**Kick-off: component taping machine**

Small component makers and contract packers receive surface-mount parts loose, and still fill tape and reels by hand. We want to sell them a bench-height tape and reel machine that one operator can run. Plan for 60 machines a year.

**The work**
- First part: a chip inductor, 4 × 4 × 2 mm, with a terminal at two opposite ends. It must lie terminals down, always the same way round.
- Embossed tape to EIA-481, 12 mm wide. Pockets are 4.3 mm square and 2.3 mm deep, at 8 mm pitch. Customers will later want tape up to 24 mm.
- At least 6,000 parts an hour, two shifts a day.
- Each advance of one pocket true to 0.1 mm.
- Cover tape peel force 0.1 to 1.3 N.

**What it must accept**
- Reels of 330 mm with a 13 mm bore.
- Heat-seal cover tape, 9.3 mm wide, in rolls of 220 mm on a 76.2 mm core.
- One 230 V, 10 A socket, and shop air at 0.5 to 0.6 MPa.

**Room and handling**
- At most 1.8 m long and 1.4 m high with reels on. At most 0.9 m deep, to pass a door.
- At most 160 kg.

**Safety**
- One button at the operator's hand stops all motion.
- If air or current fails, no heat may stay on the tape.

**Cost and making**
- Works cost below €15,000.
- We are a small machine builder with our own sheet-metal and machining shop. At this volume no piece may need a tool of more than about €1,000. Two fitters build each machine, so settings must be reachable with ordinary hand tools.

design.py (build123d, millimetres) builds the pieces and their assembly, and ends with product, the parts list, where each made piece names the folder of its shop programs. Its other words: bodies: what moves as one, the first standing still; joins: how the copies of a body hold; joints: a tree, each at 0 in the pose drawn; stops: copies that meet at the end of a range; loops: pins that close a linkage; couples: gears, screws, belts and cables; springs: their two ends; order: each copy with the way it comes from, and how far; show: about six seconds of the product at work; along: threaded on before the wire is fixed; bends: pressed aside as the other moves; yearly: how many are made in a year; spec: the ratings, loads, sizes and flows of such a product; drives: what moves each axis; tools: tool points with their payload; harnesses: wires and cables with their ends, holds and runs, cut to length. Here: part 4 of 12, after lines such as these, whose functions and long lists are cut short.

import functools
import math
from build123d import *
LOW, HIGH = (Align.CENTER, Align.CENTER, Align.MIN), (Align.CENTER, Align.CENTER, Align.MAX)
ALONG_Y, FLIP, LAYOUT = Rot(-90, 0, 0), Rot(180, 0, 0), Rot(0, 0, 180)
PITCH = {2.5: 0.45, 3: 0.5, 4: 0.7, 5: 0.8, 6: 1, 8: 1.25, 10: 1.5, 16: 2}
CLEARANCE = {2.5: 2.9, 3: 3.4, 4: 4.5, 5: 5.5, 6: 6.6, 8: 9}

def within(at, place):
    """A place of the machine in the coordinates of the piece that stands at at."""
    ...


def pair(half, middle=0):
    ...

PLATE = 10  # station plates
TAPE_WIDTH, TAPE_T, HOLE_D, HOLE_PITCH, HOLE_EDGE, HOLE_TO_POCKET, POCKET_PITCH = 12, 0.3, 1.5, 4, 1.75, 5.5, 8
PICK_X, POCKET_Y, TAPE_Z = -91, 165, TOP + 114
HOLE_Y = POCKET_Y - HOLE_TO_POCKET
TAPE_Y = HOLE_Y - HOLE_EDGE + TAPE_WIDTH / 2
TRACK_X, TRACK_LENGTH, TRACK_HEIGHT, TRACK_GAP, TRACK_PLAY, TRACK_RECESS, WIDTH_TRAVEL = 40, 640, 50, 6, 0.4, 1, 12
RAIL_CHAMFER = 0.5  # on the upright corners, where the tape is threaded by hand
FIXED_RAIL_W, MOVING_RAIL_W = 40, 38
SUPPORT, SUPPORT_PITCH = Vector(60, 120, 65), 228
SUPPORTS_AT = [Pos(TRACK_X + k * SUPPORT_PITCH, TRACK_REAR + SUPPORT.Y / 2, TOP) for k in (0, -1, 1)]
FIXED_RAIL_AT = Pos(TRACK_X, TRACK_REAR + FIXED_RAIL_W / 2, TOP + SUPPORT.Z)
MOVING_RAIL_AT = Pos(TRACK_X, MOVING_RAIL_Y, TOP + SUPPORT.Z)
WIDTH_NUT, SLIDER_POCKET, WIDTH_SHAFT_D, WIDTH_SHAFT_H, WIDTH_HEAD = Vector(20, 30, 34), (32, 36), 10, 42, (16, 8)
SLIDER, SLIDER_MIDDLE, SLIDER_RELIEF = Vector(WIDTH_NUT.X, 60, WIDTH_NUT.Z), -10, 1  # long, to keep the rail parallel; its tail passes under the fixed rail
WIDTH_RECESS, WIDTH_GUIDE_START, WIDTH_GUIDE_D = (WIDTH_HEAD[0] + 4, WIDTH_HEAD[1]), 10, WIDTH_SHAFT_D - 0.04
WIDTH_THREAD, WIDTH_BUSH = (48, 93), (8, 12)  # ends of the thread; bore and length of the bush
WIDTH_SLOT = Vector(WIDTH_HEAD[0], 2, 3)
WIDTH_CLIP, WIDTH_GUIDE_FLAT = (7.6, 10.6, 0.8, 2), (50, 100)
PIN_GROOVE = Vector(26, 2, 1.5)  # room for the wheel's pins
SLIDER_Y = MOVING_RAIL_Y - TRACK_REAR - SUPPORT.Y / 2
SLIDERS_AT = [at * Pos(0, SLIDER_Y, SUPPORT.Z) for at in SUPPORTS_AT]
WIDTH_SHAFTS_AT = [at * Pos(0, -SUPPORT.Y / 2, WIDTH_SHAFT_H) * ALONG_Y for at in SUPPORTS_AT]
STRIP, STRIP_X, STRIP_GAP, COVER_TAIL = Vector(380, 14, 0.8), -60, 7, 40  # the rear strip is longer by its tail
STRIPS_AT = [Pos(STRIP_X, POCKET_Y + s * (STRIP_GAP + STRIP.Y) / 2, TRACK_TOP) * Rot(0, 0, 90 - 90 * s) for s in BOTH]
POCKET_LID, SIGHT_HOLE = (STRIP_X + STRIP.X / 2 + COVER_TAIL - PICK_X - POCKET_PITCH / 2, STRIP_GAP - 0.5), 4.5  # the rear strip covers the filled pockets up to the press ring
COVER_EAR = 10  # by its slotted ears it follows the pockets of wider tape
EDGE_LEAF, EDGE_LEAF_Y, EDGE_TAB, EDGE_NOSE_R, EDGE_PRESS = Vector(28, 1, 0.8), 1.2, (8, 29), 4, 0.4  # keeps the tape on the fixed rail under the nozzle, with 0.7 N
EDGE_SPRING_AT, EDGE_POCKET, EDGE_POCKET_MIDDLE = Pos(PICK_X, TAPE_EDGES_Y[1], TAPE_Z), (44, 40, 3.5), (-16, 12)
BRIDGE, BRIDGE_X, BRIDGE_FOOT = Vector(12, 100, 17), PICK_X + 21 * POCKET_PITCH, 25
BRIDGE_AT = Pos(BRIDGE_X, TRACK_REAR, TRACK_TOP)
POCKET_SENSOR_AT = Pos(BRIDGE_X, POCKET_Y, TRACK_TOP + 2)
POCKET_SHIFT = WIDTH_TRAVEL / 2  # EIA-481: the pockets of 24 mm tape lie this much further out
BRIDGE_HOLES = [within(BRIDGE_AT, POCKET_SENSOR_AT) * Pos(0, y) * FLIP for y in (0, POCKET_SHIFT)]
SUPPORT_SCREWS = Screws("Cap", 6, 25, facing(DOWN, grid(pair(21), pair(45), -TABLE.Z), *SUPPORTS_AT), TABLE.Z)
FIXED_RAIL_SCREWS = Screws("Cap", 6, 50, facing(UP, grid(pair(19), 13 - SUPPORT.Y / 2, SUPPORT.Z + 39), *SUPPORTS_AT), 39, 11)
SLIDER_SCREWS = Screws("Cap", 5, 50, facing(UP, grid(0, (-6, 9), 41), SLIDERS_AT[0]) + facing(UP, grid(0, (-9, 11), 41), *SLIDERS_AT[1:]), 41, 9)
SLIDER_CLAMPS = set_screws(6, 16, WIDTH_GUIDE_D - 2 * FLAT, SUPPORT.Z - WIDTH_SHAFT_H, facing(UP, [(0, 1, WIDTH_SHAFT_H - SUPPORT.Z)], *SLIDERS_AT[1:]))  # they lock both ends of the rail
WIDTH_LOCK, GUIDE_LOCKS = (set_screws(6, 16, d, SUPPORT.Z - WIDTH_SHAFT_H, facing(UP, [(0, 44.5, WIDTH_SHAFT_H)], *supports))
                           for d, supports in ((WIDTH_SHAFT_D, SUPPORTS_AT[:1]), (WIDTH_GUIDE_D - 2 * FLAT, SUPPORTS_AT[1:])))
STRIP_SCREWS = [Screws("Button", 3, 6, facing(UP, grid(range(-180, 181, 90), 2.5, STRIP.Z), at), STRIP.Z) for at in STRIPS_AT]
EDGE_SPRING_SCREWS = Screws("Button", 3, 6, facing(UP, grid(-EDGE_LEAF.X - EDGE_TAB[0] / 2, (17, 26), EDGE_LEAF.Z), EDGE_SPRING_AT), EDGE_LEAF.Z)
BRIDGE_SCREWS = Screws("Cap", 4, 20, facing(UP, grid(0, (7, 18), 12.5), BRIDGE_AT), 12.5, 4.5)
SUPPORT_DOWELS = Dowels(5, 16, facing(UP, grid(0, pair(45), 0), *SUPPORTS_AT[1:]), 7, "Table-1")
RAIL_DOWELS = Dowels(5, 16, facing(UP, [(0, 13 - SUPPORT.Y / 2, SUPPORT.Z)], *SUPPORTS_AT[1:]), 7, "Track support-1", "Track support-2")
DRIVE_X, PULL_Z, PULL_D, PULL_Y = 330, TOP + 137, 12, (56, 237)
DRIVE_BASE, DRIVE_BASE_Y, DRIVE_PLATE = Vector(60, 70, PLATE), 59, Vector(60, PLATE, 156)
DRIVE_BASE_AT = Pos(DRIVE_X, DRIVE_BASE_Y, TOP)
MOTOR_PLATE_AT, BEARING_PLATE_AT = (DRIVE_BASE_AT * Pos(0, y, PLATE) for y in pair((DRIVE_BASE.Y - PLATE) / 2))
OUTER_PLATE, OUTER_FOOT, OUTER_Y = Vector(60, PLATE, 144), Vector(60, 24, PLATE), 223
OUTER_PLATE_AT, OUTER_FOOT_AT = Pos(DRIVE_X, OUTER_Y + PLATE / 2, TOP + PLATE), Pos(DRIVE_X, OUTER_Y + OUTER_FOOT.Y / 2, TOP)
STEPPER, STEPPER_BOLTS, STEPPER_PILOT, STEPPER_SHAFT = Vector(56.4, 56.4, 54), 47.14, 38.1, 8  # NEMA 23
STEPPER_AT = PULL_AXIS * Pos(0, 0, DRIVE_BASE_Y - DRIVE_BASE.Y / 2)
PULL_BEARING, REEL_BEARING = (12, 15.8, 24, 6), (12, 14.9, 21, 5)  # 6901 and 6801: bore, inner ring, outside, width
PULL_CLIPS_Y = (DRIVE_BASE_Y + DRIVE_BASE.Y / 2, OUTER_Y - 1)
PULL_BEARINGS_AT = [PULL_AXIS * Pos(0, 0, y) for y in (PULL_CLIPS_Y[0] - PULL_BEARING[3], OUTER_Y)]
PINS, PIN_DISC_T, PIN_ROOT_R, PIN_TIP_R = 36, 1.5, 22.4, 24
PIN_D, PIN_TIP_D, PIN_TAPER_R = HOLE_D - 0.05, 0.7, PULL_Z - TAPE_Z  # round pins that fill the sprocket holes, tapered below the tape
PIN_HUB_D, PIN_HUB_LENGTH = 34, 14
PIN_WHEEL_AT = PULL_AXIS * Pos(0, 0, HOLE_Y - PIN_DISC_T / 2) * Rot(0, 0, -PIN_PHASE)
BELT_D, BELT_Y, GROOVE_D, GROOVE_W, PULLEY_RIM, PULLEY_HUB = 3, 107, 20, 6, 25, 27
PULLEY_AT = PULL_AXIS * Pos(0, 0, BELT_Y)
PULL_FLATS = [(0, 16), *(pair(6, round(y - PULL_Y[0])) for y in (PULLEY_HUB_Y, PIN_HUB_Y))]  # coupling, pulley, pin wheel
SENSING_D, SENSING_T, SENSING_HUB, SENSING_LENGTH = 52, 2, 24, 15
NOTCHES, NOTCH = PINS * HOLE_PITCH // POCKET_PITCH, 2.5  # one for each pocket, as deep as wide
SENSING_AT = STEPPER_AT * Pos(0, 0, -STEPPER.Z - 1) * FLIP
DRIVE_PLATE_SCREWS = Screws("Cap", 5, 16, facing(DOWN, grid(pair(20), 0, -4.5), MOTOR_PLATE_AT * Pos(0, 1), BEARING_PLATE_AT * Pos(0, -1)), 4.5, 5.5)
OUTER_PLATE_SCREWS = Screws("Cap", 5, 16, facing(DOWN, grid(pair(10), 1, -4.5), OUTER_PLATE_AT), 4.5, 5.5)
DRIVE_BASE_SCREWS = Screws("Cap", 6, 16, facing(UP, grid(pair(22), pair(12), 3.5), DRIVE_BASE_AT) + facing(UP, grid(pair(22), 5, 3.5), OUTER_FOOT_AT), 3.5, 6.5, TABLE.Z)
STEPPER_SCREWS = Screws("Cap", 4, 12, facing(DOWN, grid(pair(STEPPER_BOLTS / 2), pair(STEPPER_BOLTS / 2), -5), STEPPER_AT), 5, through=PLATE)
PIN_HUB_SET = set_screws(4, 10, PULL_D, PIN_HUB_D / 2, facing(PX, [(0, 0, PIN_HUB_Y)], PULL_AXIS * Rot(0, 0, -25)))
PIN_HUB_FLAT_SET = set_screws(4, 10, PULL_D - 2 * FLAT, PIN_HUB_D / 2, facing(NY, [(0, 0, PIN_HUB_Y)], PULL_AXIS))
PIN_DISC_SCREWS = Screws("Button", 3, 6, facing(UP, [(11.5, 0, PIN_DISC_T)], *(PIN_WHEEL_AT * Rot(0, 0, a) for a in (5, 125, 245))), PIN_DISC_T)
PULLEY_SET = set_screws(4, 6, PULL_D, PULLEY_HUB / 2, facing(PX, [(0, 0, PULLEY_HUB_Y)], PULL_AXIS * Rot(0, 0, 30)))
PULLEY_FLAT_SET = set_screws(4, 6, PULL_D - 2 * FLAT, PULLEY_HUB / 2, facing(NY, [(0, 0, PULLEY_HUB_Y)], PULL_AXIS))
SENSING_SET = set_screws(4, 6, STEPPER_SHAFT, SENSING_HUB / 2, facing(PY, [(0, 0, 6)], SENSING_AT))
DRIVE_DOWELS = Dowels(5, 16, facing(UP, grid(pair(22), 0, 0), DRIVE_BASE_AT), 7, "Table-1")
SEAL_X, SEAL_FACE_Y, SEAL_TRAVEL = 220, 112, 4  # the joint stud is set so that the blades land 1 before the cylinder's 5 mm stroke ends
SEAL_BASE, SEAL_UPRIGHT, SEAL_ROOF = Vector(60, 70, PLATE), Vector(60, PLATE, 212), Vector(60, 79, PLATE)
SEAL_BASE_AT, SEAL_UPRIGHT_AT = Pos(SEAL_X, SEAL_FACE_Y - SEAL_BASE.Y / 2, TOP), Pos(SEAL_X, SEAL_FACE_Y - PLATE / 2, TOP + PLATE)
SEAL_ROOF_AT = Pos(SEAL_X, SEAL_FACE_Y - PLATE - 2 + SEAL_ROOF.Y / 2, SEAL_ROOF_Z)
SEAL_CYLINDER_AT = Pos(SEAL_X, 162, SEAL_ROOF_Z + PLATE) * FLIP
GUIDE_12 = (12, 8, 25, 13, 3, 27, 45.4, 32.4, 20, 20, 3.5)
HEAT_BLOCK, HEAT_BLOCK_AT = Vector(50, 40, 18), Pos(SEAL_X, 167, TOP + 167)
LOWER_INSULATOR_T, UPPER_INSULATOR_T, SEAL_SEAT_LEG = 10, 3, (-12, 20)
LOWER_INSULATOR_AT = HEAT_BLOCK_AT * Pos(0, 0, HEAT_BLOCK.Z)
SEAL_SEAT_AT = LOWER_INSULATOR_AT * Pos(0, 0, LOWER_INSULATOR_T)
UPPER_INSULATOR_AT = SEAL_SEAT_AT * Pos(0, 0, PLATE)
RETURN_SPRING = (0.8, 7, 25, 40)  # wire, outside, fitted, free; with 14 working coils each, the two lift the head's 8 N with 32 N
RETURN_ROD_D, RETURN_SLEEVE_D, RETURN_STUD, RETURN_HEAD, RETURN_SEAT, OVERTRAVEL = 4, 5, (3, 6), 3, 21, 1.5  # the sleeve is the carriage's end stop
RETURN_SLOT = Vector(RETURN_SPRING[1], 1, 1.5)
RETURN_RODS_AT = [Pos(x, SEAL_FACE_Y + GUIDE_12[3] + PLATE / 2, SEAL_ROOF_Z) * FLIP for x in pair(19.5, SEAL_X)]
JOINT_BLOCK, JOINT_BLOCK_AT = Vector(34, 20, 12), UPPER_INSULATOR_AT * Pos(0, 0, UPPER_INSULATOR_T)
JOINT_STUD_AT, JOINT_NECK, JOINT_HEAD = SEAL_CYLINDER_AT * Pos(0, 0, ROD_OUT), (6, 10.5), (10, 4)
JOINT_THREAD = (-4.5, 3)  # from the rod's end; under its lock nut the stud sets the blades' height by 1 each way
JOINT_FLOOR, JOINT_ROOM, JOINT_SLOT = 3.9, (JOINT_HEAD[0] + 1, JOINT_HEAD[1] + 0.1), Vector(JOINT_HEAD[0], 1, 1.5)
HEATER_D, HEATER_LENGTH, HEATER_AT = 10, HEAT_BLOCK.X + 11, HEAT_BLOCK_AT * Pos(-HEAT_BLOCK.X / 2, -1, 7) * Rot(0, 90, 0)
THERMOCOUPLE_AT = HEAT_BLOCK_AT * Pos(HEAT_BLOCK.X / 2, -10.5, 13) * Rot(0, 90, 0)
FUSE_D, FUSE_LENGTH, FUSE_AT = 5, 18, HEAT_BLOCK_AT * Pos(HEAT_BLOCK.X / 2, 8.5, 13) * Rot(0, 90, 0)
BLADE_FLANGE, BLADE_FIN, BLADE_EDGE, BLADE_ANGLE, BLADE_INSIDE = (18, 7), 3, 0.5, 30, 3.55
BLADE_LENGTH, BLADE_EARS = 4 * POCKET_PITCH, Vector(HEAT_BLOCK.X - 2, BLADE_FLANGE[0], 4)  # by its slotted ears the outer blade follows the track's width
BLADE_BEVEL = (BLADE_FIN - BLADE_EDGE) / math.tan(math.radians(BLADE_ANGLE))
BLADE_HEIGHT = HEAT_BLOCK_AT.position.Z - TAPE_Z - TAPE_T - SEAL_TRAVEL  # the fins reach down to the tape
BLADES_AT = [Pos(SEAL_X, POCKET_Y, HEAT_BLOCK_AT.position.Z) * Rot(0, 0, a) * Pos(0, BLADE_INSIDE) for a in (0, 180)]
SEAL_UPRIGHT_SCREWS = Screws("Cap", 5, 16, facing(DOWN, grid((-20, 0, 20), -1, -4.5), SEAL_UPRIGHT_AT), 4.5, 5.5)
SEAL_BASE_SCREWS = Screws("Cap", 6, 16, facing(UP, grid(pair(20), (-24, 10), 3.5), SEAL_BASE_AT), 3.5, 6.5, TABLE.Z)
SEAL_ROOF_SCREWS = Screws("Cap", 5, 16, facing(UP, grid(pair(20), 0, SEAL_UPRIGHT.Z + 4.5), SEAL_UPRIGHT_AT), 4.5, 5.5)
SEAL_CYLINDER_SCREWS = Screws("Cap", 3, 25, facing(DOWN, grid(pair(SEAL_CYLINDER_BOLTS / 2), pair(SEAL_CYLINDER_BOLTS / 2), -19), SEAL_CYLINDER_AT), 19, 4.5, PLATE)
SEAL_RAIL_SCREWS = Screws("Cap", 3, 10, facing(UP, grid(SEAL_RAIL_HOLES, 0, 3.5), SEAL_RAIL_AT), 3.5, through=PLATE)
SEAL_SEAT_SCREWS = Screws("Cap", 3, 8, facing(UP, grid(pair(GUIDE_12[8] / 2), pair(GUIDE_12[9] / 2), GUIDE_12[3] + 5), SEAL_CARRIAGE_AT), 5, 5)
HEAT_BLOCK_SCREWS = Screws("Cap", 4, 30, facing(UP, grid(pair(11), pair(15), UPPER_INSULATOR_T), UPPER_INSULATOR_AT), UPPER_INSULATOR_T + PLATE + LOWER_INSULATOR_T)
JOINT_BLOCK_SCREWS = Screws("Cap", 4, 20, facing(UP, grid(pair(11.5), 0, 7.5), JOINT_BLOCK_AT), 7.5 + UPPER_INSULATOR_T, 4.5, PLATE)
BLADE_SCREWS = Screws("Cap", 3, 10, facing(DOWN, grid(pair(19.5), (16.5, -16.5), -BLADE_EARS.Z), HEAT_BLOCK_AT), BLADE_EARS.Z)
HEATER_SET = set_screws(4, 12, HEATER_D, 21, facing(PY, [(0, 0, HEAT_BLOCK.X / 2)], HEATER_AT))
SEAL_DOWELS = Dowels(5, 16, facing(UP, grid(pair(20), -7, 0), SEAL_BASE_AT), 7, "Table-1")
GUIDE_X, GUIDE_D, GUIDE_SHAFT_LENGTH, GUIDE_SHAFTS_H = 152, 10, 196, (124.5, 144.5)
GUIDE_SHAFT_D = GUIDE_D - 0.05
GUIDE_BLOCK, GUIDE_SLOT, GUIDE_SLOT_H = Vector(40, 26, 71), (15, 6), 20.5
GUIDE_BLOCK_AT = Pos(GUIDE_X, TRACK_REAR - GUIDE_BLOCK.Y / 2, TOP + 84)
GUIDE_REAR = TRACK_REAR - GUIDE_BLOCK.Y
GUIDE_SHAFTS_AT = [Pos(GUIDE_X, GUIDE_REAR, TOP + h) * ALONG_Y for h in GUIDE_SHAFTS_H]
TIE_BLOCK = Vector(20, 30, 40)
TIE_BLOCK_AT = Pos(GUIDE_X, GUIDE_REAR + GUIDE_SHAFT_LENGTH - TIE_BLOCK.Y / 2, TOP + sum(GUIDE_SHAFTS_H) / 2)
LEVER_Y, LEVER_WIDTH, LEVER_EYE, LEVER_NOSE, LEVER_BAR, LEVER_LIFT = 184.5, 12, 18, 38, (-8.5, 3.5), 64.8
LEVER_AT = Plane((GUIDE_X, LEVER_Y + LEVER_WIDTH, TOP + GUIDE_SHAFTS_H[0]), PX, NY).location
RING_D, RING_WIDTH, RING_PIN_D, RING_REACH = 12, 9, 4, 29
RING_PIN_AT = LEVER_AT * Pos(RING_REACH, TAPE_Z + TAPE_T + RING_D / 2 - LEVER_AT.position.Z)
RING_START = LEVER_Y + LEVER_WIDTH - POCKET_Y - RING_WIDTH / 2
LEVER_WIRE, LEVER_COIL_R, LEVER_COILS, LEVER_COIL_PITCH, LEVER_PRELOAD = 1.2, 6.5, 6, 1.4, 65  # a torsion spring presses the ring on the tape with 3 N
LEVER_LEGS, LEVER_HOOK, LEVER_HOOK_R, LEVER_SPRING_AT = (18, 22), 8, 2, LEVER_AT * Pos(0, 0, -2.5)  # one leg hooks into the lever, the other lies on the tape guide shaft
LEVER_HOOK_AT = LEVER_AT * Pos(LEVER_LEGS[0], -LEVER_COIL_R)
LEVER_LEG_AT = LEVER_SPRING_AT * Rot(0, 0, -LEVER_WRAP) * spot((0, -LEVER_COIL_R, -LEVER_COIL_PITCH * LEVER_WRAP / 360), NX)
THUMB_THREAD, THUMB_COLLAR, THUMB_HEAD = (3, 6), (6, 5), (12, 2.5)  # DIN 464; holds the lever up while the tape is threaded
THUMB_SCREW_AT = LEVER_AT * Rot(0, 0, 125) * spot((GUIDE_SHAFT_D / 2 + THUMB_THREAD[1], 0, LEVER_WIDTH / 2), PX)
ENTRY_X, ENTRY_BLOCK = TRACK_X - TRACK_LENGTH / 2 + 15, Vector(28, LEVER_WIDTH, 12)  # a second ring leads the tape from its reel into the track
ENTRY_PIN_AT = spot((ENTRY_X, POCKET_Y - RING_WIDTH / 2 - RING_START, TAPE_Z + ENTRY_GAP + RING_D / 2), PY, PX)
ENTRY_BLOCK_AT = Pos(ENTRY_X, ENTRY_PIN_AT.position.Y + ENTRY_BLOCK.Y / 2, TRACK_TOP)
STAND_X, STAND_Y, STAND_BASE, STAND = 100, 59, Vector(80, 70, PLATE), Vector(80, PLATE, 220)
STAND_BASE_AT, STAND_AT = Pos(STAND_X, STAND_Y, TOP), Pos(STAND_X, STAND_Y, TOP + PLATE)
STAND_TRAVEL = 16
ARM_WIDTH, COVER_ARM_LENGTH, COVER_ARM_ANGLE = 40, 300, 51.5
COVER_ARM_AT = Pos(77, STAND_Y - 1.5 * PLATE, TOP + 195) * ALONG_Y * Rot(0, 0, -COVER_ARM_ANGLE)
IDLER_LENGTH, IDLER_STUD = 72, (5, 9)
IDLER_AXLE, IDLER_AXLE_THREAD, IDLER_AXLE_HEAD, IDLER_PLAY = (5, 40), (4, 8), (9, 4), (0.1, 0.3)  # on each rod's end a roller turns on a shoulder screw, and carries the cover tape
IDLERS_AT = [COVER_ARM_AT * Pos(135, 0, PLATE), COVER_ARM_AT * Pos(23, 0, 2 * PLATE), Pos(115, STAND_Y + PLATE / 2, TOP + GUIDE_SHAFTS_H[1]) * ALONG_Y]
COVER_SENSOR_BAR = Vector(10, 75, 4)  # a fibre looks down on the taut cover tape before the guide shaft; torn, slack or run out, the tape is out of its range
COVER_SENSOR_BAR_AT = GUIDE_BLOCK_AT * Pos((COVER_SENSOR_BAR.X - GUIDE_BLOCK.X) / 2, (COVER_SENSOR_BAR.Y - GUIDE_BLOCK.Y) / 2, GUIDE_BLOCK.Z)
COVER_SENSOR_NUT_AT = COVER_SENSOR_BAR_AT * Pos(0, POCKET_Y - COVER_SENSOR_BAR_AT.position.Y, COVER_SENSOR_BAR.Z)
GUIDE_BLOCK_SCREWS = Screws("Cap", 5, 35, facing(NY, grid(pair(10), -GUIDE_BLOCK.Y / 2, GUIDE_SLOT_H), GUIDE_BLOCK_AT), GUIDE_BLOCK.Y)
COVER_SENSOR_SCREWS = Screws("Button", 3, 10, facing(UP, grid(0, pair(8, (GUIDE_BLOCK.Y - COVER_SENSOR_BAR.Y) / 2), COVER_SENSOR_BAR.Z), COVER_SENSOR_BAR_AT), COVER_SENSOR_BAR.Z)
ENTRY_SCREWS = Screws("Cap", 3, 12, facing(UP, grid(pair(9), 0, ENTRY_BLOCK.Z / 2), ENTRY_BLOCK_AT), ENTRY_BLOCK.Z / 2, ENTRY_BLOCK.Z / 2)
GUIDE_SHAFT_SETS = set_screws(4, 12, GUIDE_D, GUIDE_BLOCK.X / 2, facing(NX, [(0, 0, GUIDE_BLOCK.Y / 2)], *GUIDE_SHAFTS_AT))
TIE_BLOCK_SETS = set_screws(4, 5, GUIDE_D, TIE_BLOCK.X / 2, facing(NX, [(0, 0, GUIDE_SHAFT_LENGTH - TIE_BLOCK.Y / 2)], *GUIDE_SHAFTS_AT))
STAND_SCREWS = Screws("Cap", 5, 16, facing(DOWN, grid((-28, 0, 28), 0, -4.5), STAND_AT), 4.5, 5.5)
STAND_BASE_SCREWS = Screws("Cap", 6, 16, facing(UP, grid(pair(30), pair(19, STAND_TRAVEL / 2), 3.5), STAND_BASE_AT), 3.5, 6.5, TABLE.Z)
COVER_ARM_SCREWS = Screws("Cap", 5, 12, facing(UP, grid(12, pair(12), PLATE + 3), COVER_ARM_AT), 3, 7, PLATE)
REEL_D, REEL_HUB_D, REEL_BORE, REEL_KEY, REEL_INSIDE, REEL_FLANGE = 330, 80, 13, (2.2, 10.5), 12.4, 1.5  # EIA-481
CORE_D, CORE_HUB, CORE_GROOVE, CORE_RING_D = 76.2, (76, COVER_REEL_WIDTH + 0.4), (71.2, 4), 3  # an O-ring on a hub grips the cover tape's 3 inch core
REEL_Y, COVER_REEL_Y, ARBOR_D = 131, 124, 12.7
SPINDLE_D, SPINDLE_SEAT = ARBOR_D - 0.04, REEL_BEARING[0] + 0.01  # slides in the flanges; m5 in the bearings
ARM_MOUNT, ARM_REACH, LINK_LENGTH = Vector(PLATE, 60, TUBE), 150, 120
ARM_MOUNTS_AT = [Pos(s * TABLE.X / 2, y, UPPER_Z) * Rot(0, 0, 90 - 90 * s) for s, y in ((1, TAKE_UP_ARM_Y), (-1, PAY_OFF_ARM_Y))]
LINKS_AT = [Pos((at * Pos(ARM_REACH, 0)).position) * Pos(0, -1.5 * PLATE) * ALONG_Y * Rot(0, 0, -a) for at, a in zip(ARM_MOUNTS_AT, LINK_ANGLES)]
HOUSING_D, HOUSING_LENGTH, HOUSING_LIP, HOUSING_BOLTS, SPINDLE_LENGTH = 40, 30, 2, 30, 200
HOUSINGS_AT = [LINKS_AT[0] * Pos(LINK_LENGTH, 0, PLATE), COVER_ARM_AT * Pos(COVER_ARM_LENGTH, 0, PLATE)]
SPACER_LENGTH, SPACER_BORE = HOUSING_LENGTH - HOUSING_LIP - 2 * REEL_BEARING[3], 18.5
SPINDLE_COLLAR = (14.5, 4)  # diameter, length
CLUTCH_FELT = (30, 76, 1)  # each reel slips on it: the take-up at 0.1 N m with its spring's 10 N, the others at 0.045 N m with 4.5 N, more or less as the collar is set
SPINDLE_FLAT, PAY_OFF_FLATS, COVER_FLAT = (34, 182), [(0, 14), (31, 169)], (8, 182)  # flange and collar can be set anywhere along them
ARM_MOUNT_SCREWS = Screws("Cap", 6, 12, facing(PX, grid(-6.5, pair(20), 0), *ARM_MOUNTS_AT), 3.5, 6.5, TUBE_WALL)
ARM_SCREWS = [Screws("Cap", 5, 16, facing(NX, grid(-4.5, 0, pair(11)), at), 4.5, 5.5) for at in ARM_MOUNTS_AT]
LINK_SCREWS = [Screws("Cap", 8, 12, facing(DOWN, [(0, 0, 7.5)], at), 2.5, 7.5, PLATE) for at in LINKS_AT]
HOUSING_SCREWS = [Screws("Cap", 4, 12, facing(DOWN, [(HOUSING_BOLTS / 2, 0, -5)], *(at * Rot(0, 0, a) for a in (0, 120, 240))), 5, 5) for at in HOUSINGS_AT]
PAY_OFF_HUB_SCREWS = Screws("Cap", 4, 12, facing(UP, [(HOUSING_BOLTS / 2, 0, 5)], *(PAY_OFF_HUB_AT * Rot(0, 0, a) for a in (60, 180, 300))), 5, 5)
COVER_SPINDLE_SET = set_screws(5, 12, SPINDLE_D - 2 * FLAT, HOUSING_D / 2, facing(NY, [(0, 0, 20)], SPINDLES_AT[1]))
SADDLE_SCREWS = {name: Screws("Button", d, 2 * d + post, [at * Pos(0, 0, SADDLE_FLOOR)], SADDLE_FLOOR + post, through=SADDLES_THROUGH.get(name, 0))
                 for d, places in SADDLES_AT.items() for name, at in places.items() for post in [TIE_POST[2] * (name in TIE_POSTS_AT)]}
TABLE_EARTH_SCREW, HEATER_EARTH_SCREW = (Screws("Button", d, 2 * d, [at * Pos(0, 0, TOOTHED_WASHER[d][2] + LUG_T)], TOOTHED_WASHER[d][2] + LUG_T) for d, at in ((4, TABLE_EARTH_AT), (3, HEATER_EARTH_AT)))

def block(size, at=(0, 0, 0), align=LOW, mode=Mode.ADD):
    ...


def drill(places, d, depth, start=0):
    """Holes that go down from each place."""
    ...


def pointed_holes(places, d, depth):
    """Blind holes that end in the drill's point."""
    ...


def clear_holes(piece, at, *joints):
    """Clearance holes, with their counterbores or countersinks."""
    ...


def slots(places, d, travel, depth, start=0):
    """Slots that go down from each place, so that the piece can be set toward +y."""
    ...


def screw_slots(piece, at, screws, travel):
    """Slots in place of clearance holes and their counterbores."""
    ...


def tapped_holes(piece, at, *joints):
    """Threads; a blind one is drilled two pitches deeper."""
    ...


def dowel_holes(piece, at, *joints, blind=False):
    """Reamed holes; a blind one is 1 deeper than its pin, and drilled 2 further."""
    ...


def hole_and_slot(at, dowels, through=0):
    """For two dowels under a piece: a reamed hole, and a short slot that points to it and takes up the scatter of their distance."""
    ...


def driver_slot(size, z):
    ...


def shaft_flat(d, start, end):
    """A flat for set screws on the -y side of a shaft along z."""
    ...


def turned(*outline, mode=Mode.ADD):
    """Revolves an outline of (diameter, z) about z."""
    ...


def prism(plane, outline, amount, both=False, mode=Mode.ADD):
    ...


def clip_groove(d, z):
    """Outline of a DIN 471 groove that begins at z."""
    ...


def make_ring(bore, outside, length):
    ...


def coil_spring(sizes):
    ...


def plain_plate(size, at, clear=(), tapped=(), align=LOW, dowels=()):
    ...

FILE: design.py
# ================================================================ Track
def track_support(at, slider, middle, bore_depth):
    mouth = within(SUPPORTS_AT[0], WIDTH_SHAFTS_AT[0]) * Pos(0, 0, SUPPORT.Y)
    with BuildPart() as support:
        Box(*SUPPORT, align=LOW)
        with BuildSketch(Plane.XY.offset(SUPPORT.Z)), Locations((0, SLIDER_Y + middle + WIDTH_TRAVEL / 2)):  # its ends stop the slider
            RectangleRounded(SLIDER_POCKET[0], slider.Y + WIDTH_TRAVEL, 5.5)
        extrude(amount=-SLIDER_POCKET[1], mode=Mode.SUBTRACT)
        drill([mouth], WIDTH_SHAFT_D, bore_depth)
        drill([mouth], *WIDTH_RECESS)
        tapped_holes(support, at, SUPPORT_SCREWS, FIXED_RAIL_SCREWS, WIDTH_LOCK, GUIDE_LOCKS)
    return support.part


def make_track_support():
    with BuildPart() as support:
        add(track_support(SUPPORTS_AT[1], SLIDER, SLIDER_MIDDLE, SUPPORT.Y - WIDTH_GUIDE_START))
        dowel_holes(support, SUPPORTS_AT[1], RAIL_DOWELS, blind=True)
        hole_and_slot(SUPPORTS_AT[1], SUPPORT_DOWELS)
    return support.part


def make_screw_support():
    with BuildPart() as support:
        add(track_support(SUPPORTS_AT[0], WIDTH_NUT, 0, SUPPORT.Y))
        drill([within(SUPPORTS_AT[0], WIDTH_SHAFTS_AT[0]) * FLIP], *WIDTH_RECESS)
    return support.part


def tape_recess(at):
    """EIA-481 tape track: the ledges that carry the tape's edges."""
    block((TRACK_LENGTH, TAPE_WIDTH + TRACK_PLAY, TRACK_RECESS), within(at, Pos(TRACK_X, TAPE_Y + TRACK_PLAY / 2, TAPE_Z)), mode=Mode.SUBTRACT)


def make_fixed_rail():
    with BuildPart() as rail:
        Box(TRACK_LENGTH, FIXED_RAIL_W, TRACK_HEIGHT, align=LOW)
        chamfer(rail.edges().filter_by(Axis.Z), RAIL_CHAMFER)
        tape_recess(FIXED_RAIL_AT)
        with BuildSketch(within(FIXED_RAIL_AT, Pos(DRIVE_X, HOLE_Y, TAPE_Z))):
            SlotOverall(PIN_GROOVE.X, PIN_GROOVE.Y)
        extrude(amount=-PIN_GROOVE.Z, mode=Mode.SUBTRACT)
        hole_and_slot(FIXED_RAIL_AT, RAIL_DOWELS)
        clear_holes(rail, FIXED_RAIL_AT, FIXED_RAIL_SCREWS)
        tapped_holes(rail, FIXED_RAIL_AT, STRIP_SCREWS[0], BRIDGE_SCREWS, GUIDE_BLOCK_SCREWS, ENTRY_SCREWS)
    return rail.part


def make_adjustable_rail():
    with BuildPart() as rail:
        Box(TRACK_LENGTH, MOVING_RAIL_W, TRACK_HEIGHT, align=LOW)
        chamfer(rail.edges().filter_by(Axis.Z), RAIL_CHAMFER)
        tape_recess(MOVING_RAIL_AT)
        with BuildSketch(within(MOVING_RAIL_AT, EDGE_SPRING_AT)), Locations(EDGE_POCKET_MIDDLE):
            RectangleRounded(*EDGE_POCKET)
        extrude(amount=TRACK_RECESS, mode=Mode.SUBTRACT)
        drill([within(MOVING_RAIL_AT, seat) * FLIP for seat in SLIDER_CLAMPS.seats], CLEARANCE[SLIDER_CLAMPS.d], 2 * TRACK_HEIGHT)  # for the key
        clear_holes(rail, MOVING_RAIL_AT, SLIDER_SCREWS)
        tapped_holes(rail, MOVING_RAIL_AT, STRIP_SCREWS[1], EDGE_SPRING_SCREWS)
    return rail.part


def make_rail_slider():
    with BuildPart() as slider:
        block(SLIDER, (0, SLIDER_MIDDLE), HIGH)
        block((SLIDER.X, SLIDER.Y, SLIDER_RELIEF), (0, -(MOVING_RAIL_W + SLIDER.Y) / 2), HIGH, Mode.SUBTRACT)
        drill([within(SLIDERS_AT[1], WIDTH_SHAFTS_AT[1]) * FLIP], WIDTH_SHAFT_D, SUPPORT.Y)
        tapped_holes(slider, SLIDERS_AT[1], SLIDER_SCREWS, SLIDER_CLAMPS)
    return slider.part


def make_width_nut():
    with BuildPart() as nut:
        Box(*WIDTH_NUT, align=HIGH)
        drill([within(SLIDERS_AT[0], WIDTH_SHAFTS_AT[0]) * FLIP], WIDTH_SHAFT_D, SUPPORT.Y)
        tapped_holes(nut, SLIDERS_AT[0], SLIDER_SCREWS)
    return nut.part


def make_width_screw():
    head, (start, end), tail, journal = SUPPORT.Y - WIDTH_HEAD[1], WIDTH_THREAD, WIDTH_BUSH[0] - 0.05, WIDTH_SHAFT_D - 0.05
    with BuildPart() as screw:
        turned((0, 3), (tail - 1, 3), (tail, 3.5), *clip_groove(tail, WIDTH_HEAD[1] - 0.9), (tail, start - 1), (WIDTH_SHAFT_D, start), (WIDTH_SHAFT_D, end), (7.7, end), (7.7, end + 3),
               (journal, end + 3), (journal, head), (WIDTH_HEAD[0], head), (WIDTH_HEAD[0], SUPPORT.Y), (0, SUPPORT.Y))
        driver_slot(WIDTH_SLOT, SUPPORT.Y)
    return screw.part


def make_width_bush():
    (bore, length), press = WIDTH_BUSH, WIDTH_SHAFT_D + 0.04
    with BuildPart() as bush:
        turned((bore, 0), (press, 0), (press, length - 1), (WIDTH_SHAFT_D - 0.5, length), (bore, length))
    return bush.part


def plain_shaft(d, length, *features):
    """A shaft from z = 0 with chamfered ends; features: the outline of its grooves."""
    turned((0, 0), (d - 1, 0), (d, 0.5), *features, (d, length - 0.5), (d - 1, length), (0, length))


def make_width_guide():
    with BuildPart() as guide:
        plain_shaft(WIDTH_GUIDE_D, SUPPORT.Y - WIDTH_HEAD[1] - WIDTH_GUIDE_START)
        shaft_flat(WIDTH_GUIDE_D, *WIDTH_GUIDE_FLAT)
    return guide.part


def make_hold_down_strip():
    return plain_plate(STRIP, STRIPS_AT[1], [STRIP_SCREWS[1]])


def make_pocket_cover():
    length, width = POCKET_LID
    with BuildPart() as cover:
        add(make_hold_down_strip())
        block((COVER_TAIL, STRIP.Y, STRIP.Z), (-(STRIP.X + COVER_TAIL) / 2, 0))
        block((length, width, STRIP.Z), ((length - STRIP.X) / 2 - COVER_TAIL, -(STRIP.Y + width) / 2))
        drill([within(STRIPS_AT[0], POCKET_SENSOR_AT)], SIGHT_HOLE, BRIDGE.Z)
        seats = [within(STRIPS_AT[0], seat).position for seat in STRIP_SCREWS[0].seats]
        with BuildSketch(), Locations(*[(seat.X, STRIP.Y / 2) for seat in seats]):
            RectangleRounded(COVER_EAR, 2 * POCKET_SHIFT, 2)
        extrude(amount=STRIP.Z)
        slots([Pos(seat) * Pos(0, POCKET_SHIFT) for seat in seats], CLEARANCE[STRIP_SCREWS[0].d], POCKET_SHIFT, STRIP.Z)
    return cover.part


def make_edge_spring():
    with BuildPart() as spring:
        with BuildSketch() as outline:
            with Locations((0, EDGE_NOSE_R - EDGE_PRESS)):
                Circle(EDGE_NOSE_R)
            with Locations((0, EDGE_LEAF_Y + EDGE_LEAF.Y)):
                Rectangle(2 * EDGE_NOSE_R, 2 * EDGE_NOSE_R, align=(Align.CENTER, Align.MIN), mode=Mode.SUBTRACT)
                Rectangle(EDGE_LEAF.X, EDGE_LEAF.Y, align=(Align.MAX, Align.MAX))
            with Locations((-EDGE_LEAF.X, EDGE_LEAF_Y)):
                Rectangle(*EDGE_TAB, align=(Align.MAX, Align.MIN))
            fillet(outline.vertices().sort_by_distance((-EDGE_LEAF.X, EDGE_LEAF_Y + EDGE_LEAF.Y))[0], 1.5)
        extrude(amount=EDGE_LEAF.Z)
        clear_holes(spring, EDGE_SPRING_AT, EDGE_SPRING_SCREWS)
    return spring.part


def make_sensor_bridge():
    with BuildPart() as bridge:
        prism(Plane.YZ, [(0, 0), (BRIDGE_FOOT, 0), (BRIDGE_FOOT, 2), (BRIDGE.Y, 2), (BRIDGE.Y, BRIDGE.Z), (0, BRIDGE.Z)], BRIDGE.X / 2, both=True)
        drill(BRIDGE_HOLES, 4, BRIDGE.Z)
        clear_holes(bridge, BRIDGE_AT, BRIDGE_SCREWS)
    return bridge.part


# ================================================================ Tape drive
def make_drive_base():
    with BuildPart() as base:
        add(plain_plate(DRIVE_BASE, DRIVE_BASE_AT, [DRIVE_PLATE_SCREWS, DRIVE_BASE_SCREWS]))
        hole_and_slot(DRIVE_BASE_AT, DRIVE_DOWELS, PLATE)
    return base.part


def make_motor_plate():
    with BuildPart() as plate:
        Box(*DRIVE_PLATE, align=LOW)
        drill([within(MOTOR_PLATE_AT, STEPPER_AT) * FLIP], STEPPER_PILOT + 0.1, PLATE)  # NEMA 23 pilot
        tapped_holes(plate, MOTOR_PLATE_AT, DRIVE_PLATE_SCREWS, STEPPER_SCREWS)
    return plate.part


def bearing_plate(size, at, mouth, screws):
    with BuildPart() as plate:
        Box(*size, align=LOW)
        drill([within(at, mouth)], PULL_BEARING[2] - 0.01, PULL_BEARING[3])  # N7 seat of a 6901 bearing
        drill([within(at, mouth)], PULL_BEARING[2] - 3, PLATE)
        tapped_holes(plate, at, screws)
    return plate.part


def make_bearing_plate():
    return bearing_plate(DRIVE_PLATE, BEARING_PLATE_AT, PULL_BEARINGS_AT[0] * Pos(0, 0, PULL_BEARING[3]), DRIVE_PLATE_SCREWS)


def make_outer_bearing_plate():
    return bearing_plate(OUTER_PLATE, OUTER_PLATE_AT, PULL_BEARINGS_AT[1] * FLIP, OUTER_PLATE_SCREWS)


def make_outer_foot():
    return plain_plate(OUTER_FOOT, OUTER_FOOT_AT, [OUTER_PLATE_SCREWS, DRIVE_BASE_SCREWS])


def make_pull_shaft():
    with BuildPart() as shaft:
        plain_shaft(PULL_D, PULL_Y[1] - PULL_Y[0], *clip_groove(PULL_D, PULL_CLIPS_Y[0] - PULL_Y[0]), *clip_groove(PULL_D, PULL_CLIPS_Y[1] - PULL_Y[0] - 0.1))
        for ends in PULL_FLATS:
            shaft_flat(PULL_D, *ends)
    return shaft.part


def make_pin_wheel():
    with BuildPart() as pin:  # runs in EIA-481 sprocket holes
        turned((0, PIN_ROOT_R - 1), (PIN_D, PIN_ROOT_R - 1), (PIN_D, PIN_TAPER_R), (PIN_TIP_D, PIN_TIP_R), (0, PIN_TIP_R))
    with BuildPart() as wheel:
        Cylinder(PIN_ROOT_R, PIN_DISC_T, rotation=(0, 0, 180 / PINS), align=LOW)
        with Locations((0, 0, PIN_DISC_T / 2)), PolarLocations(0, PINS):
            add(pin.part, rotation=(0, 90, 0))
        Hole(PULL_D / 2)
        clear_holes(wheel, PIN_WHEEL_AT, PIN_DISC_SCREWS)
    return wheel.part


def make_pin_wheel_hub():
    with BuildPart() as hub:
        Cylinder(PIN_HUB_D / 2, PIN_HUB_LENGTH, align=HIGH)
        Hole(PULL_D / 2 + 0.015)
        tapped_holes(hub, PIN_WHEEL_AT, PIN_DISC_SCREWS, PIN_HUB_SET, PIN_HUB_FLAT_SET)
    return hub.part


def belt_groove():
    """Outline of the groove round the belt at z = 0."""
    return (PULLEY_RIM, -GROOVE_W / 2), (GROOVE_D, 1 - GROOVE_W / 2), (GROOVE_D, GROOVE_W / 2 - 1), (PULLEY_RIM, GROOVE_W / 2), (PULLEY_RIM, GROOVE_W / 2 + 1)


def make_belt_pulley():
    with BuildPart() as pulley:
        turned((0, -8), (PULLEY_RIM, -8), *belt_groove(), (PULLEY_HUB, GROOVE_W / 2 + 1), (PULLEY_HUB, 17), (0, 17))
        Hole(PULL_D / 2 + 0.015)
        tapped_holes(pulley, PULLEY_AT, PULLEY_SET, PULLEY_FLAT_SET)
    return pulley.part


def make_sensing_wheel():
    hub = SENSING_LENGTH - SENSING_T
    with BuildPart() as wheel:
        turned((0, 0), (SENSING_HUB, 0), (SENSING_HUB, hub), (SENSING_D, hub), (SENSING_D, SENSING_LENGTH), (0, SENSING_LENGTH))
        Hole(STEPPER_SHAFT / 2)
        with BuildSketch(Plane.XY.offset(hub)), PolarLocations(SENSING_D / 2, NOTCHES):
            SlotOverall(2 * NOTCH, NOTCH)
        extrude(amount=SENSING_T, mode=Mode.SUBTRACT)
        tapped_holes(wheel, SENSING_AT, SENSING_SET)
    return wheel.part


# ================================================================ Sealer
def make_sealer_base():
    with BuildPart() as base:
        add(plain_plate(SEAL_BASE, SEAL_BASE_AT, [SEAL_UPRIGHT_SCREWS, SEAL_BASE_SCREWS]))
        hole_and_slot(SEAL_BASE_AT, SEAL_DOWELS, PLATE)
    return base.part


def make_sealer_upright():
    with BuildPart() as upright:
        Box(*SEAL_UPRIGHT, align=LOW)
        tapped_holes(upright, SEAL_UPRIGHT_AT, SEAL_UPRIGHT_SCREWS, SEAL_ROOF_SCREWS, SEAL_RAIL_SCREWS, *SADDLE_SCREWS.values())
    return upright.part


def make_cylinder_plate():
    with BuildPart() as plate:
        Box(*SEAL_ROOF, align=LOW)
        drill([within(SEAL_ROOF_AT, SEAL_CYLINDER_AT) * FLIP], JOINT_HEAD[0] + 2, PLATE)
        drill([within(SEAL_ROOF_AT, at) for at in RETURN_RODS_AT], RETURN_STUD[0], PLATE)
        clear_holes(plate, SEAL_ROOF_AT, SEAL_ROOF_SCREWS)
        tapped_holes(plate, SEAL_ROOF_AT, SEAL_CYLINDER_SCREWS)
    return plate.part


def make_carriage_seat():
    back, front = SEAL_FACE_Y + GUIDE_12[3] - SEAL_SEAT_AT.position.Y, HEAT_BLOCK.Y / 2
    low, high = SEAL_SEAT_LEG
    with BuildPart() as seat:
        prism(Plane.YZ, [(back, low), (back + PLATE, low), (back + PLATE, 0), (front, 0), (front, PLATE), (back + PLATE, PLATE), (back + PLATE, high), (back, high)], HEAT_BLOCK.X / 2, both=True)
        rods = [within(SEAL_SEAT_AT, at) * FLIP for at in RETURN_RODS_AT]
        drill(rods, RETURN_ROD_D + 0.3, RETURN_SEAT)
        drill(rods, RETURN_SPRING[1] + 0.5, high - low, RETURN_SEAT)
        clear_holes(seat, SEAL_SEAT_AT, SEAL_SEAT_SCREWS, HEAT_BLOCK_SCREWS)
        tapped_holes(seat, SEAL_SEAT_AT, JOINT_BLOCK_SCREWS, SADDLE_SCREWS["head"])
    return seat.part

def make_return_rod():
    (stud, length), (_, head, fitted, _) = RETURN_STUD, RETURN_SPRING
    stop, foot = RETURN_SEAT + SEAL_TRAVEL + OVERTRAVEL, RETURN_SEAT + fitted
    with BuildPart() as rod:
        turned((0, -length), (stud - 0.6, -length), (stud, 0.3 - length), (stud, -1.5), (2.3, -1.5), (2.3, 0), (RETURN_ROD_D, 0), (RETURN_ROD_D, stop),
               (RETURN_SLEEVE_D, stop), (RETURN_SLEEVE_D, foot), (head, foot), (head, foot + RETURN_HEAD), (0, foot + RETURN_HEAD))
        driver_slot(RETURN_SLOT, foot + RETURN_HEAD)
    return rod.part


def make_return_spring():
    return coil_spring(RETURN_SPRING)


def make_upper_insulator():
    return plain_plate((HEAT_BLOCK.X, HEAT_BLOCK.Y, UPPER_INSULATOR_T), UPPER_INSULATOR_AT, [HEAT_BLOCK_SCREWS, JOINT_BLOCK_SCREWS])


def make_lower_insulator():
    return plain_plate((HEAT_BLOCK.X, HEAT_BLOCK.Y, LOWER_INSULATOR_T), LOWER_INSULATOR_AT, [HEAT_BLOCK_SCREWS])


def make_heating_block():
    with BuildPart() as body:
        Box(*HEAT_BLOCK, align=LOW)
        drill([within(HEAT_BLOCK_AT, HEATER_AT) * FLIP], HEATER_D, HEAT_BLOCK.X)
        drill([within(HEAT_BLOCK_AT, THERMOCOUPLE_AT)], 4, 7.5)
        drill([within(HEAT_BLOCK_AT, THERMOCOUPLE_AT)], 3.3, 9)
        pointed_holes([within(HEAT_BLOCK_AT, FUSE_AT)], FUSE_D, FUSE_LENGTH)
        tapped_holes(body, HEAT_BLOCK_AT, HEAT_BLOCK_SCREWS, BLADE_SCREWS, HEATER_SET, HEATER_EARTH_SCREW)
    return body.part


def make_sealing_blade():
    width, thick = BLADE_FLANGE
    with BuildPart() as blade:
        prism(Plane.YZ, [(0, 0), (0, -BLADE_HEIGHT), (BLADE_EDGE, -BLADE_HEIGHT), (BLADE_FIN, BLADE_BEVEL - BLADE_HEIGHT), (BLADE_FIN, -thick), (width, -thick), (width, 0)], BLADE_LENGTH / 2, both=True)
        block(BLADE_EARS, (0, width / 2), HIGH)
        screw_slots(blade, BLADES_AT[0], BLADE_SCREWS, WIDTH_TRAVEL)
    return blade.part


def make_joint_block():
    with BuildPart() as joint:
        Box(*JOINT_BLOCK, align=LOW)
        block((JOINT_ROOM[0], JOINT_BLOCK.Y, JOINT_ROOM[1]), (0, 0, JOINT_FLOOR), mode=Mode.SUBTRACT)  # a T-slot lets the rod float
        block((JOINT_NECK[0] + 1, JOINT_BLOCK.Y, JOINT_BLOCK.Z), (0, 0, JOINT_FLOOR), mode=Mode.SUBTRACT)
        clear_holes(joint, JOINT_BLOCK_AT, JOINT_BLOCK_SCREWS)
    return joint.part


def make_joint_stud():
    (tip, end), (neck, reach), (head, thick) = JOINT_THREAD, JOINT_NECK, JOINT_HEAD
    with BuildPart() as stud:
        turned((0, tip), (2.4, tip), (3, tip + 0.3), (3, end), (2.3, end), (2.3, end + 1.5), (neck, end + 1.5), (neck, reach), (head, reach), (head, reach + thick), (0, reach + thick))
        driver_slot(JOINT_SLOT, reach + thick)
    return stud.part


# ================================================================ Cover tape guide and stand
def make_guide_block():
    with BuildPart() as guide:
        Box(*GUIDE_BLOCK, align=LOW)
        drill([within(GUIDE_BLOCK_AT, at) * FLIP for at in GUIDE_SHAFTS_AT], GUIDE_D, GUIDE_BLOCK.Y)
        with BuildSketch(Plane.XZ), Locations(*[(within(GUIDE_BLOCK_AT, seat).position.X, GUIDE_SLOT_H) for seat in GUIDE_BLOCK_SCREWS.seats]):
            SlotOverall(*GUIDE_SLOT, rotation=90)
        extrude(amount=GUIDE_BLOCK.Y, both=True, mode=Mode.SUBTRACT)
        tapped_holes(guide, GUIDE_BLOCK_AT, GUIDE_SHAFT_SETS, COVER_SENSOR_SCREWS)
    return guide.part


def make_cover_sensor_bar():
    with BuildPart() as bar:
        with BuildSketch():
            RectangleRounded(COVER_SENSOR_BAR.X, COVER_SENSOR_BAR.Y, 2)
        extrude(amount=COVER_SENSOR_BAR.Z)
        drill([within(COVER_SENSOR_BAR_AT, COVER_SENSOR_NUT_AT)], 4, COVER_SENSOR_BAR.Z)
        clear_holes(bar, COVER_SENSOR_BAR_AT, COVER_SENSOR_SCREWS)
    return bar.part


def make_tie_block():
    with BuildPart() as tie:
        Box(*TIE_BLOCK)
        drill([within(TIE_BLOCK_AT, at) * FLIP for at in GUIDE_SHAFTS_AT], GUIDE_D, GUIDE_SHAFT_LENGTH)
        tapped_holes(tie, TIE_BLOCK_AT, TIE_BLOCK_SETS)
    return tie.part


def make_lever_shaft():
    d, start = GUIDE_SHAFT_D, LEVER_Y - GUIDE_REAR
    with BuildPart() as shaft:
        plain_shaft(d, GUIDE_SHAFT_LENGTH, *[(min(d, across), z) for at in (start - 1.15, start + LEVER_WIDTH + 0.05) for across, z in clip_groove(GUIDE_D, at)])
    return shaft.part


def make_tape_guide_shaft():
    with BuildPart() as shaft:
        plain_shaft(GUIDE_SHAFT_D, GUIDE_SHAFT_LENGTH)
    return shaft.part


def make_press_lever():
    low, high = LEVER_BAR
    with BuildPart() as lever:
        with BuildSketch() as outline:
            Circle(LEVER_EYE / 2)
            with Locations((0, low)):
                RectangleRounded(LEVER_NOSE, high - low, 1, align=(Align.MIN, Align.MIN))
            fillet(outline.vertices().filter_by_position(Axis.X, 1, LEVER_EYE / 2), 3.5)
        extrude(amount=LEVER_WIDTH)
        Hole(GUIDE_D / 2)
        drill([within(LEVER_AT, RING_PIN_AT) * FLIP], RING_PIN_D, LEVER_WIDTH)
        drill([within(LEVER_AT, LEVER_HOOK_AT) * FLIP], LEVER_WIRE + 0.3, LEVER_HOOK - 1)
        drill([within(LEVER_AT, THUMB_SCREW_AT)], THUMB_THREAD[0], LEVER_EYE / 2)
    return lever.part


def make_lever_spring():
    reach, r = LEVER_LEGS[0], LEVER_COIL_R
    with BuildPart() as spring:
        with BuildLine() as hook:
            FilletPolyline((reach, -r, LEVER_HOOK), (reach, -r, 0), (0, -r, 0), radius=LEVER_HOOK_R)
        with BuildSketch(Plane.XY.offset(LEVER_HOOK)), Locations((reach, -r)):
            Circle(LEVER_WIRE / 2)
        sweep(path=hook.wire())
        leg = within(LEVER_SPRING_AT, LEVER_LEG_AT)
        with Locations(leg):
            Cylinder(LEVER_WIRE / 2, LEVER_LEGS[1], align=LOW)
        inside, outside = pair(LEVER_WIRE + 0.02, 2 * r)
        top, bottom = LEVER_COIL_PITCH / 2, leg.position.Z - LEVER_COIL_PITCH / 2
        turned((inside, bottom), (outside, bottom), (outside, top), (inside, top))  # the coils
    return spring.part


def make_press_pin():
    press, run, end = RING_PIN_D + 0.025, RING_PIN_D - 0.05, RING_START + RING_WIDTH + 0.1
    with BuildPart() as pin:
        turned((0, 0), (press - 0.6, 0), (press, 1), (press, LEVER_WIDTH), (6, LEVER_WIDTH), (6, RING_START - 0.1), (run, RING_START - 0.1),
               (run, end), (3.2, end), (3.2, end + 0.65), (run, end + 0.65), (run, end + 2), (0, end + 2))
    return pin.part


def make_press_ring():
    return make_ring(RING_PIN_D, RING_D, RING_WIDTH)


def make_entry_block():
    with BuildPart() as entry:
        Box(*ENTRY_BLOCK, align=LOW)
        drill([within(ENTRY_BLOCK_AT, ENTRY_PIN_AT) * FLIP], RING_PIN_D, ENTRY_BLOCK.Y)
        clear_holes(entry, ENTRY_BLOCK_AT, ENTRY_SCREWS)
    return entry.part


def make_stand_base():
    with BuildPart() as base:
        add(plain_plate(STAND_BASE, STAND_BASE_AT, [STAND_SCREWS]))
        screw_slots(base, STAND_BASE_AT, STAND_BASE_SCREWS, STAND_TRAVEL)
    return base.part


def make_stand_upright():
    with BuildPart() as upright:
        Box(*STAND, align=LOW)
        drill([within(STAND_AT, at) for at in IDLERS_AT[1:]], IDLER_STUD[0], PLATE)
        clear_holes(upright, STAND_AT, COVER_ARM_SCREWS)
        tapped_holes(upright, STAND_AT, STAND_SCREWS, *SADDLE_SCREWS.values())
    return upright.part


def round_ended_bar(plane, reach):
    with BuildSketch(plane) as outline:
        Rectangle(reach, ARM_WIDTH, align=(Align.MIN, Align.CENTER))
        with Locations((reach, 0)):
            Circle(ARM_WIDTH / 2)
    extrude(outline.sketch, PLATE)


def make_cover_arm():
    with BuildPart() as arm:
        round_ended_bar(Plane.XY, COVER_ARM_LENGTH)
        drill([within(COVER_ARM_AT, IDLERS_AT[0])], IDLER_STUD[0], PLATE)
        clear_holes(arm, COVER_ARM_AT, HOUSING_SCREWS[1])
        tapped_holes(arm, COVER_ARM_AT, COVER_ARM_SCREWS)
    return arm.part


@functools.cache
def make_idler_rod():
    stud, length = IDLER_STUD
    with BuildPart() as rod:
        turned((0, -length), (stud - 1, -length), (stud, 0.5 - length), (stud, -1.5), (3.9, -1.5), (3.9, 0), (GUIDE_D, 0), (GUIDE_D, IDLER_LENGTH - 0.5), (GUIDE_D - 1, IDLER_LENGTH), (0, IDLER_LENGTH))
        d, reach = IDLER_AXLE_THREAD
        drill([(0, 0, IDLER_LENGTH)], d, reach + 2 * PITCH[d])
        drill([(0, 0, IDLER_LENGTH)], d - PITCH[d], reach + 4 * PITCH[d])
    return rod.part


def make_idler_roller():
    return make_ring(IDLER_AXLE[0] + IDLER_PLAY[0], GUIDE_D, IDLER_AXLE[1] - IDLER_PLAY[1])


# ================================================================ Reels
def make_arm_mount():
    return plain_plate(ARM_MOUNT, ARM_MOUNTS_AT[0], [ARM_MOUNT_SCREWS, ARM_SCREWS[0]], align=(Align.MAX, Align.CENTER, Align.CENTER))


@functools.cache
def make_reel_arm():
    with BuildPart() as arm:
        round_ended_bar(Plane.XZ.offset(-PLATE / 2), ARM_REACH)
        tapped_holes(arm, ARM_MOUNTS_AT[0], ARM_SCREWS[0], LINK_SCREWS[0])
    return arm.part


def reel_link():
    with BuildPart() as link:
        with BuildSketch(), Locations((LINK_LENGTH / 2, 0)):
            SlotCenterToCenter(LINK_LENGTH, ARM_WIDTH)
        extrude(amount=PLATE)
        clear_holes(link, LINKS_AT[0], LINK_SCREWS[0])
    return link.part


def make_take_up_link():
    with BuildPart() as link:
        add(reel_link())
        drill([(LINK_LENGTH, 0, PLATE)], SPACER_BORE, 4)  # room for the spindle's end
        clear_holes(link, LINKS_AT[0], HOUSING_SCREWS[0])
    return link.part


def make_pay_off_link():
    with BuildPart() as link:
        add(reel_link())
        drill([(LINK_LENGTH, 0, PLATE)], ARBOR_D, PLATE)
        clear_holes(link, LINKS_AT[1], PAY_OFF_HUB_SCREWS)
    return link.part


def make_bearing_housing():
    seat, lip = REEL_BEARING[2], HOUSING_LENGTH - HOUSING_LIP
    with BuildPart() as housing:
        turned((seat, 0.4), (seat + 0.8, 0), (HOUSING_D, 0), (HOUSING_D, HOUSING_LENGTH), (SPACER_BORE, HOUSING_LENGTH), (SPACER_BORE, lip), (seat, lip))  # two 6801 bearings
        tapped_holes(housing, HOUSINGS_AT[0], HOUSING_SCREWS[0])
    return housing.part


def make_bearing_spacer():
    return make_ring(SPACER_BORE, REEL_BEARING[2] - 0.1, SPACER_LENGTH)


def make_cover_housing():
    with BuildPart() as housing:
        add(make_ring(ARBOR_D, HOUSING_D, HOUSING_LENGTH))
        tapped_holes(housing, HOUSINGS_AT[1], HOUSING_SCREWS[1], COVER_SPINDLE_SET)
    return housing.part


def make_cover_spindle():
    with BuildPart() as spindle:
        plain_shaft(SPINDLE_D, SPINDLE_LENGTH)
        shaft_flat(SPINDLE_D, *COVER_FLAT)
    return spindle.part


def make_core_hub():
    (d, width), (root, groove) = CORE_HUB, CORE_GROOVE
    half = [(root, groove / 2), (d, groove / 2), (d, width / 2 - 1), (d - 2, width / 2), (REEL_BORE, width / 2)]
    with BuildPart() as hub:
        turned(*half, *[(across, -z) for across, z in half[::-1]])
    return hub.part


def make_clutch_felt():
    return make_ring(*CLUTCH_FELT)


def make_reel_spindle():
    collar, (rim, thick) = HOUSING_LENGTH - HOUSING_LIP, SPINDLE_COLLAR
    with BuildPart() as spindle:  # the arbor takes the 13 bore of an EIA-481 reel
        turned((0, -3), (SPINDLE_SEAT - 1, -3), (SPINDLE_SEAT, -2.5), *clip_groove(SPINDLE_SEAT, -1.1), (SPINDLE_SEAT, collar - 1.5), (11.5, collar - 1.5), (11.5, collar), (rim, collar), (rim, collar + thick),
               (SPINDLE_D, collar + thick), (SPINDLE_D, SPINDLE_LENGTH - 1), (SPINDLE_D - 2, SPINDLE_LENGTH), (0, SPINDLE_LENGTH))
        shaft_flat(SPINDLE_D, *SPINDLE_FLAT)
    return spindle.part
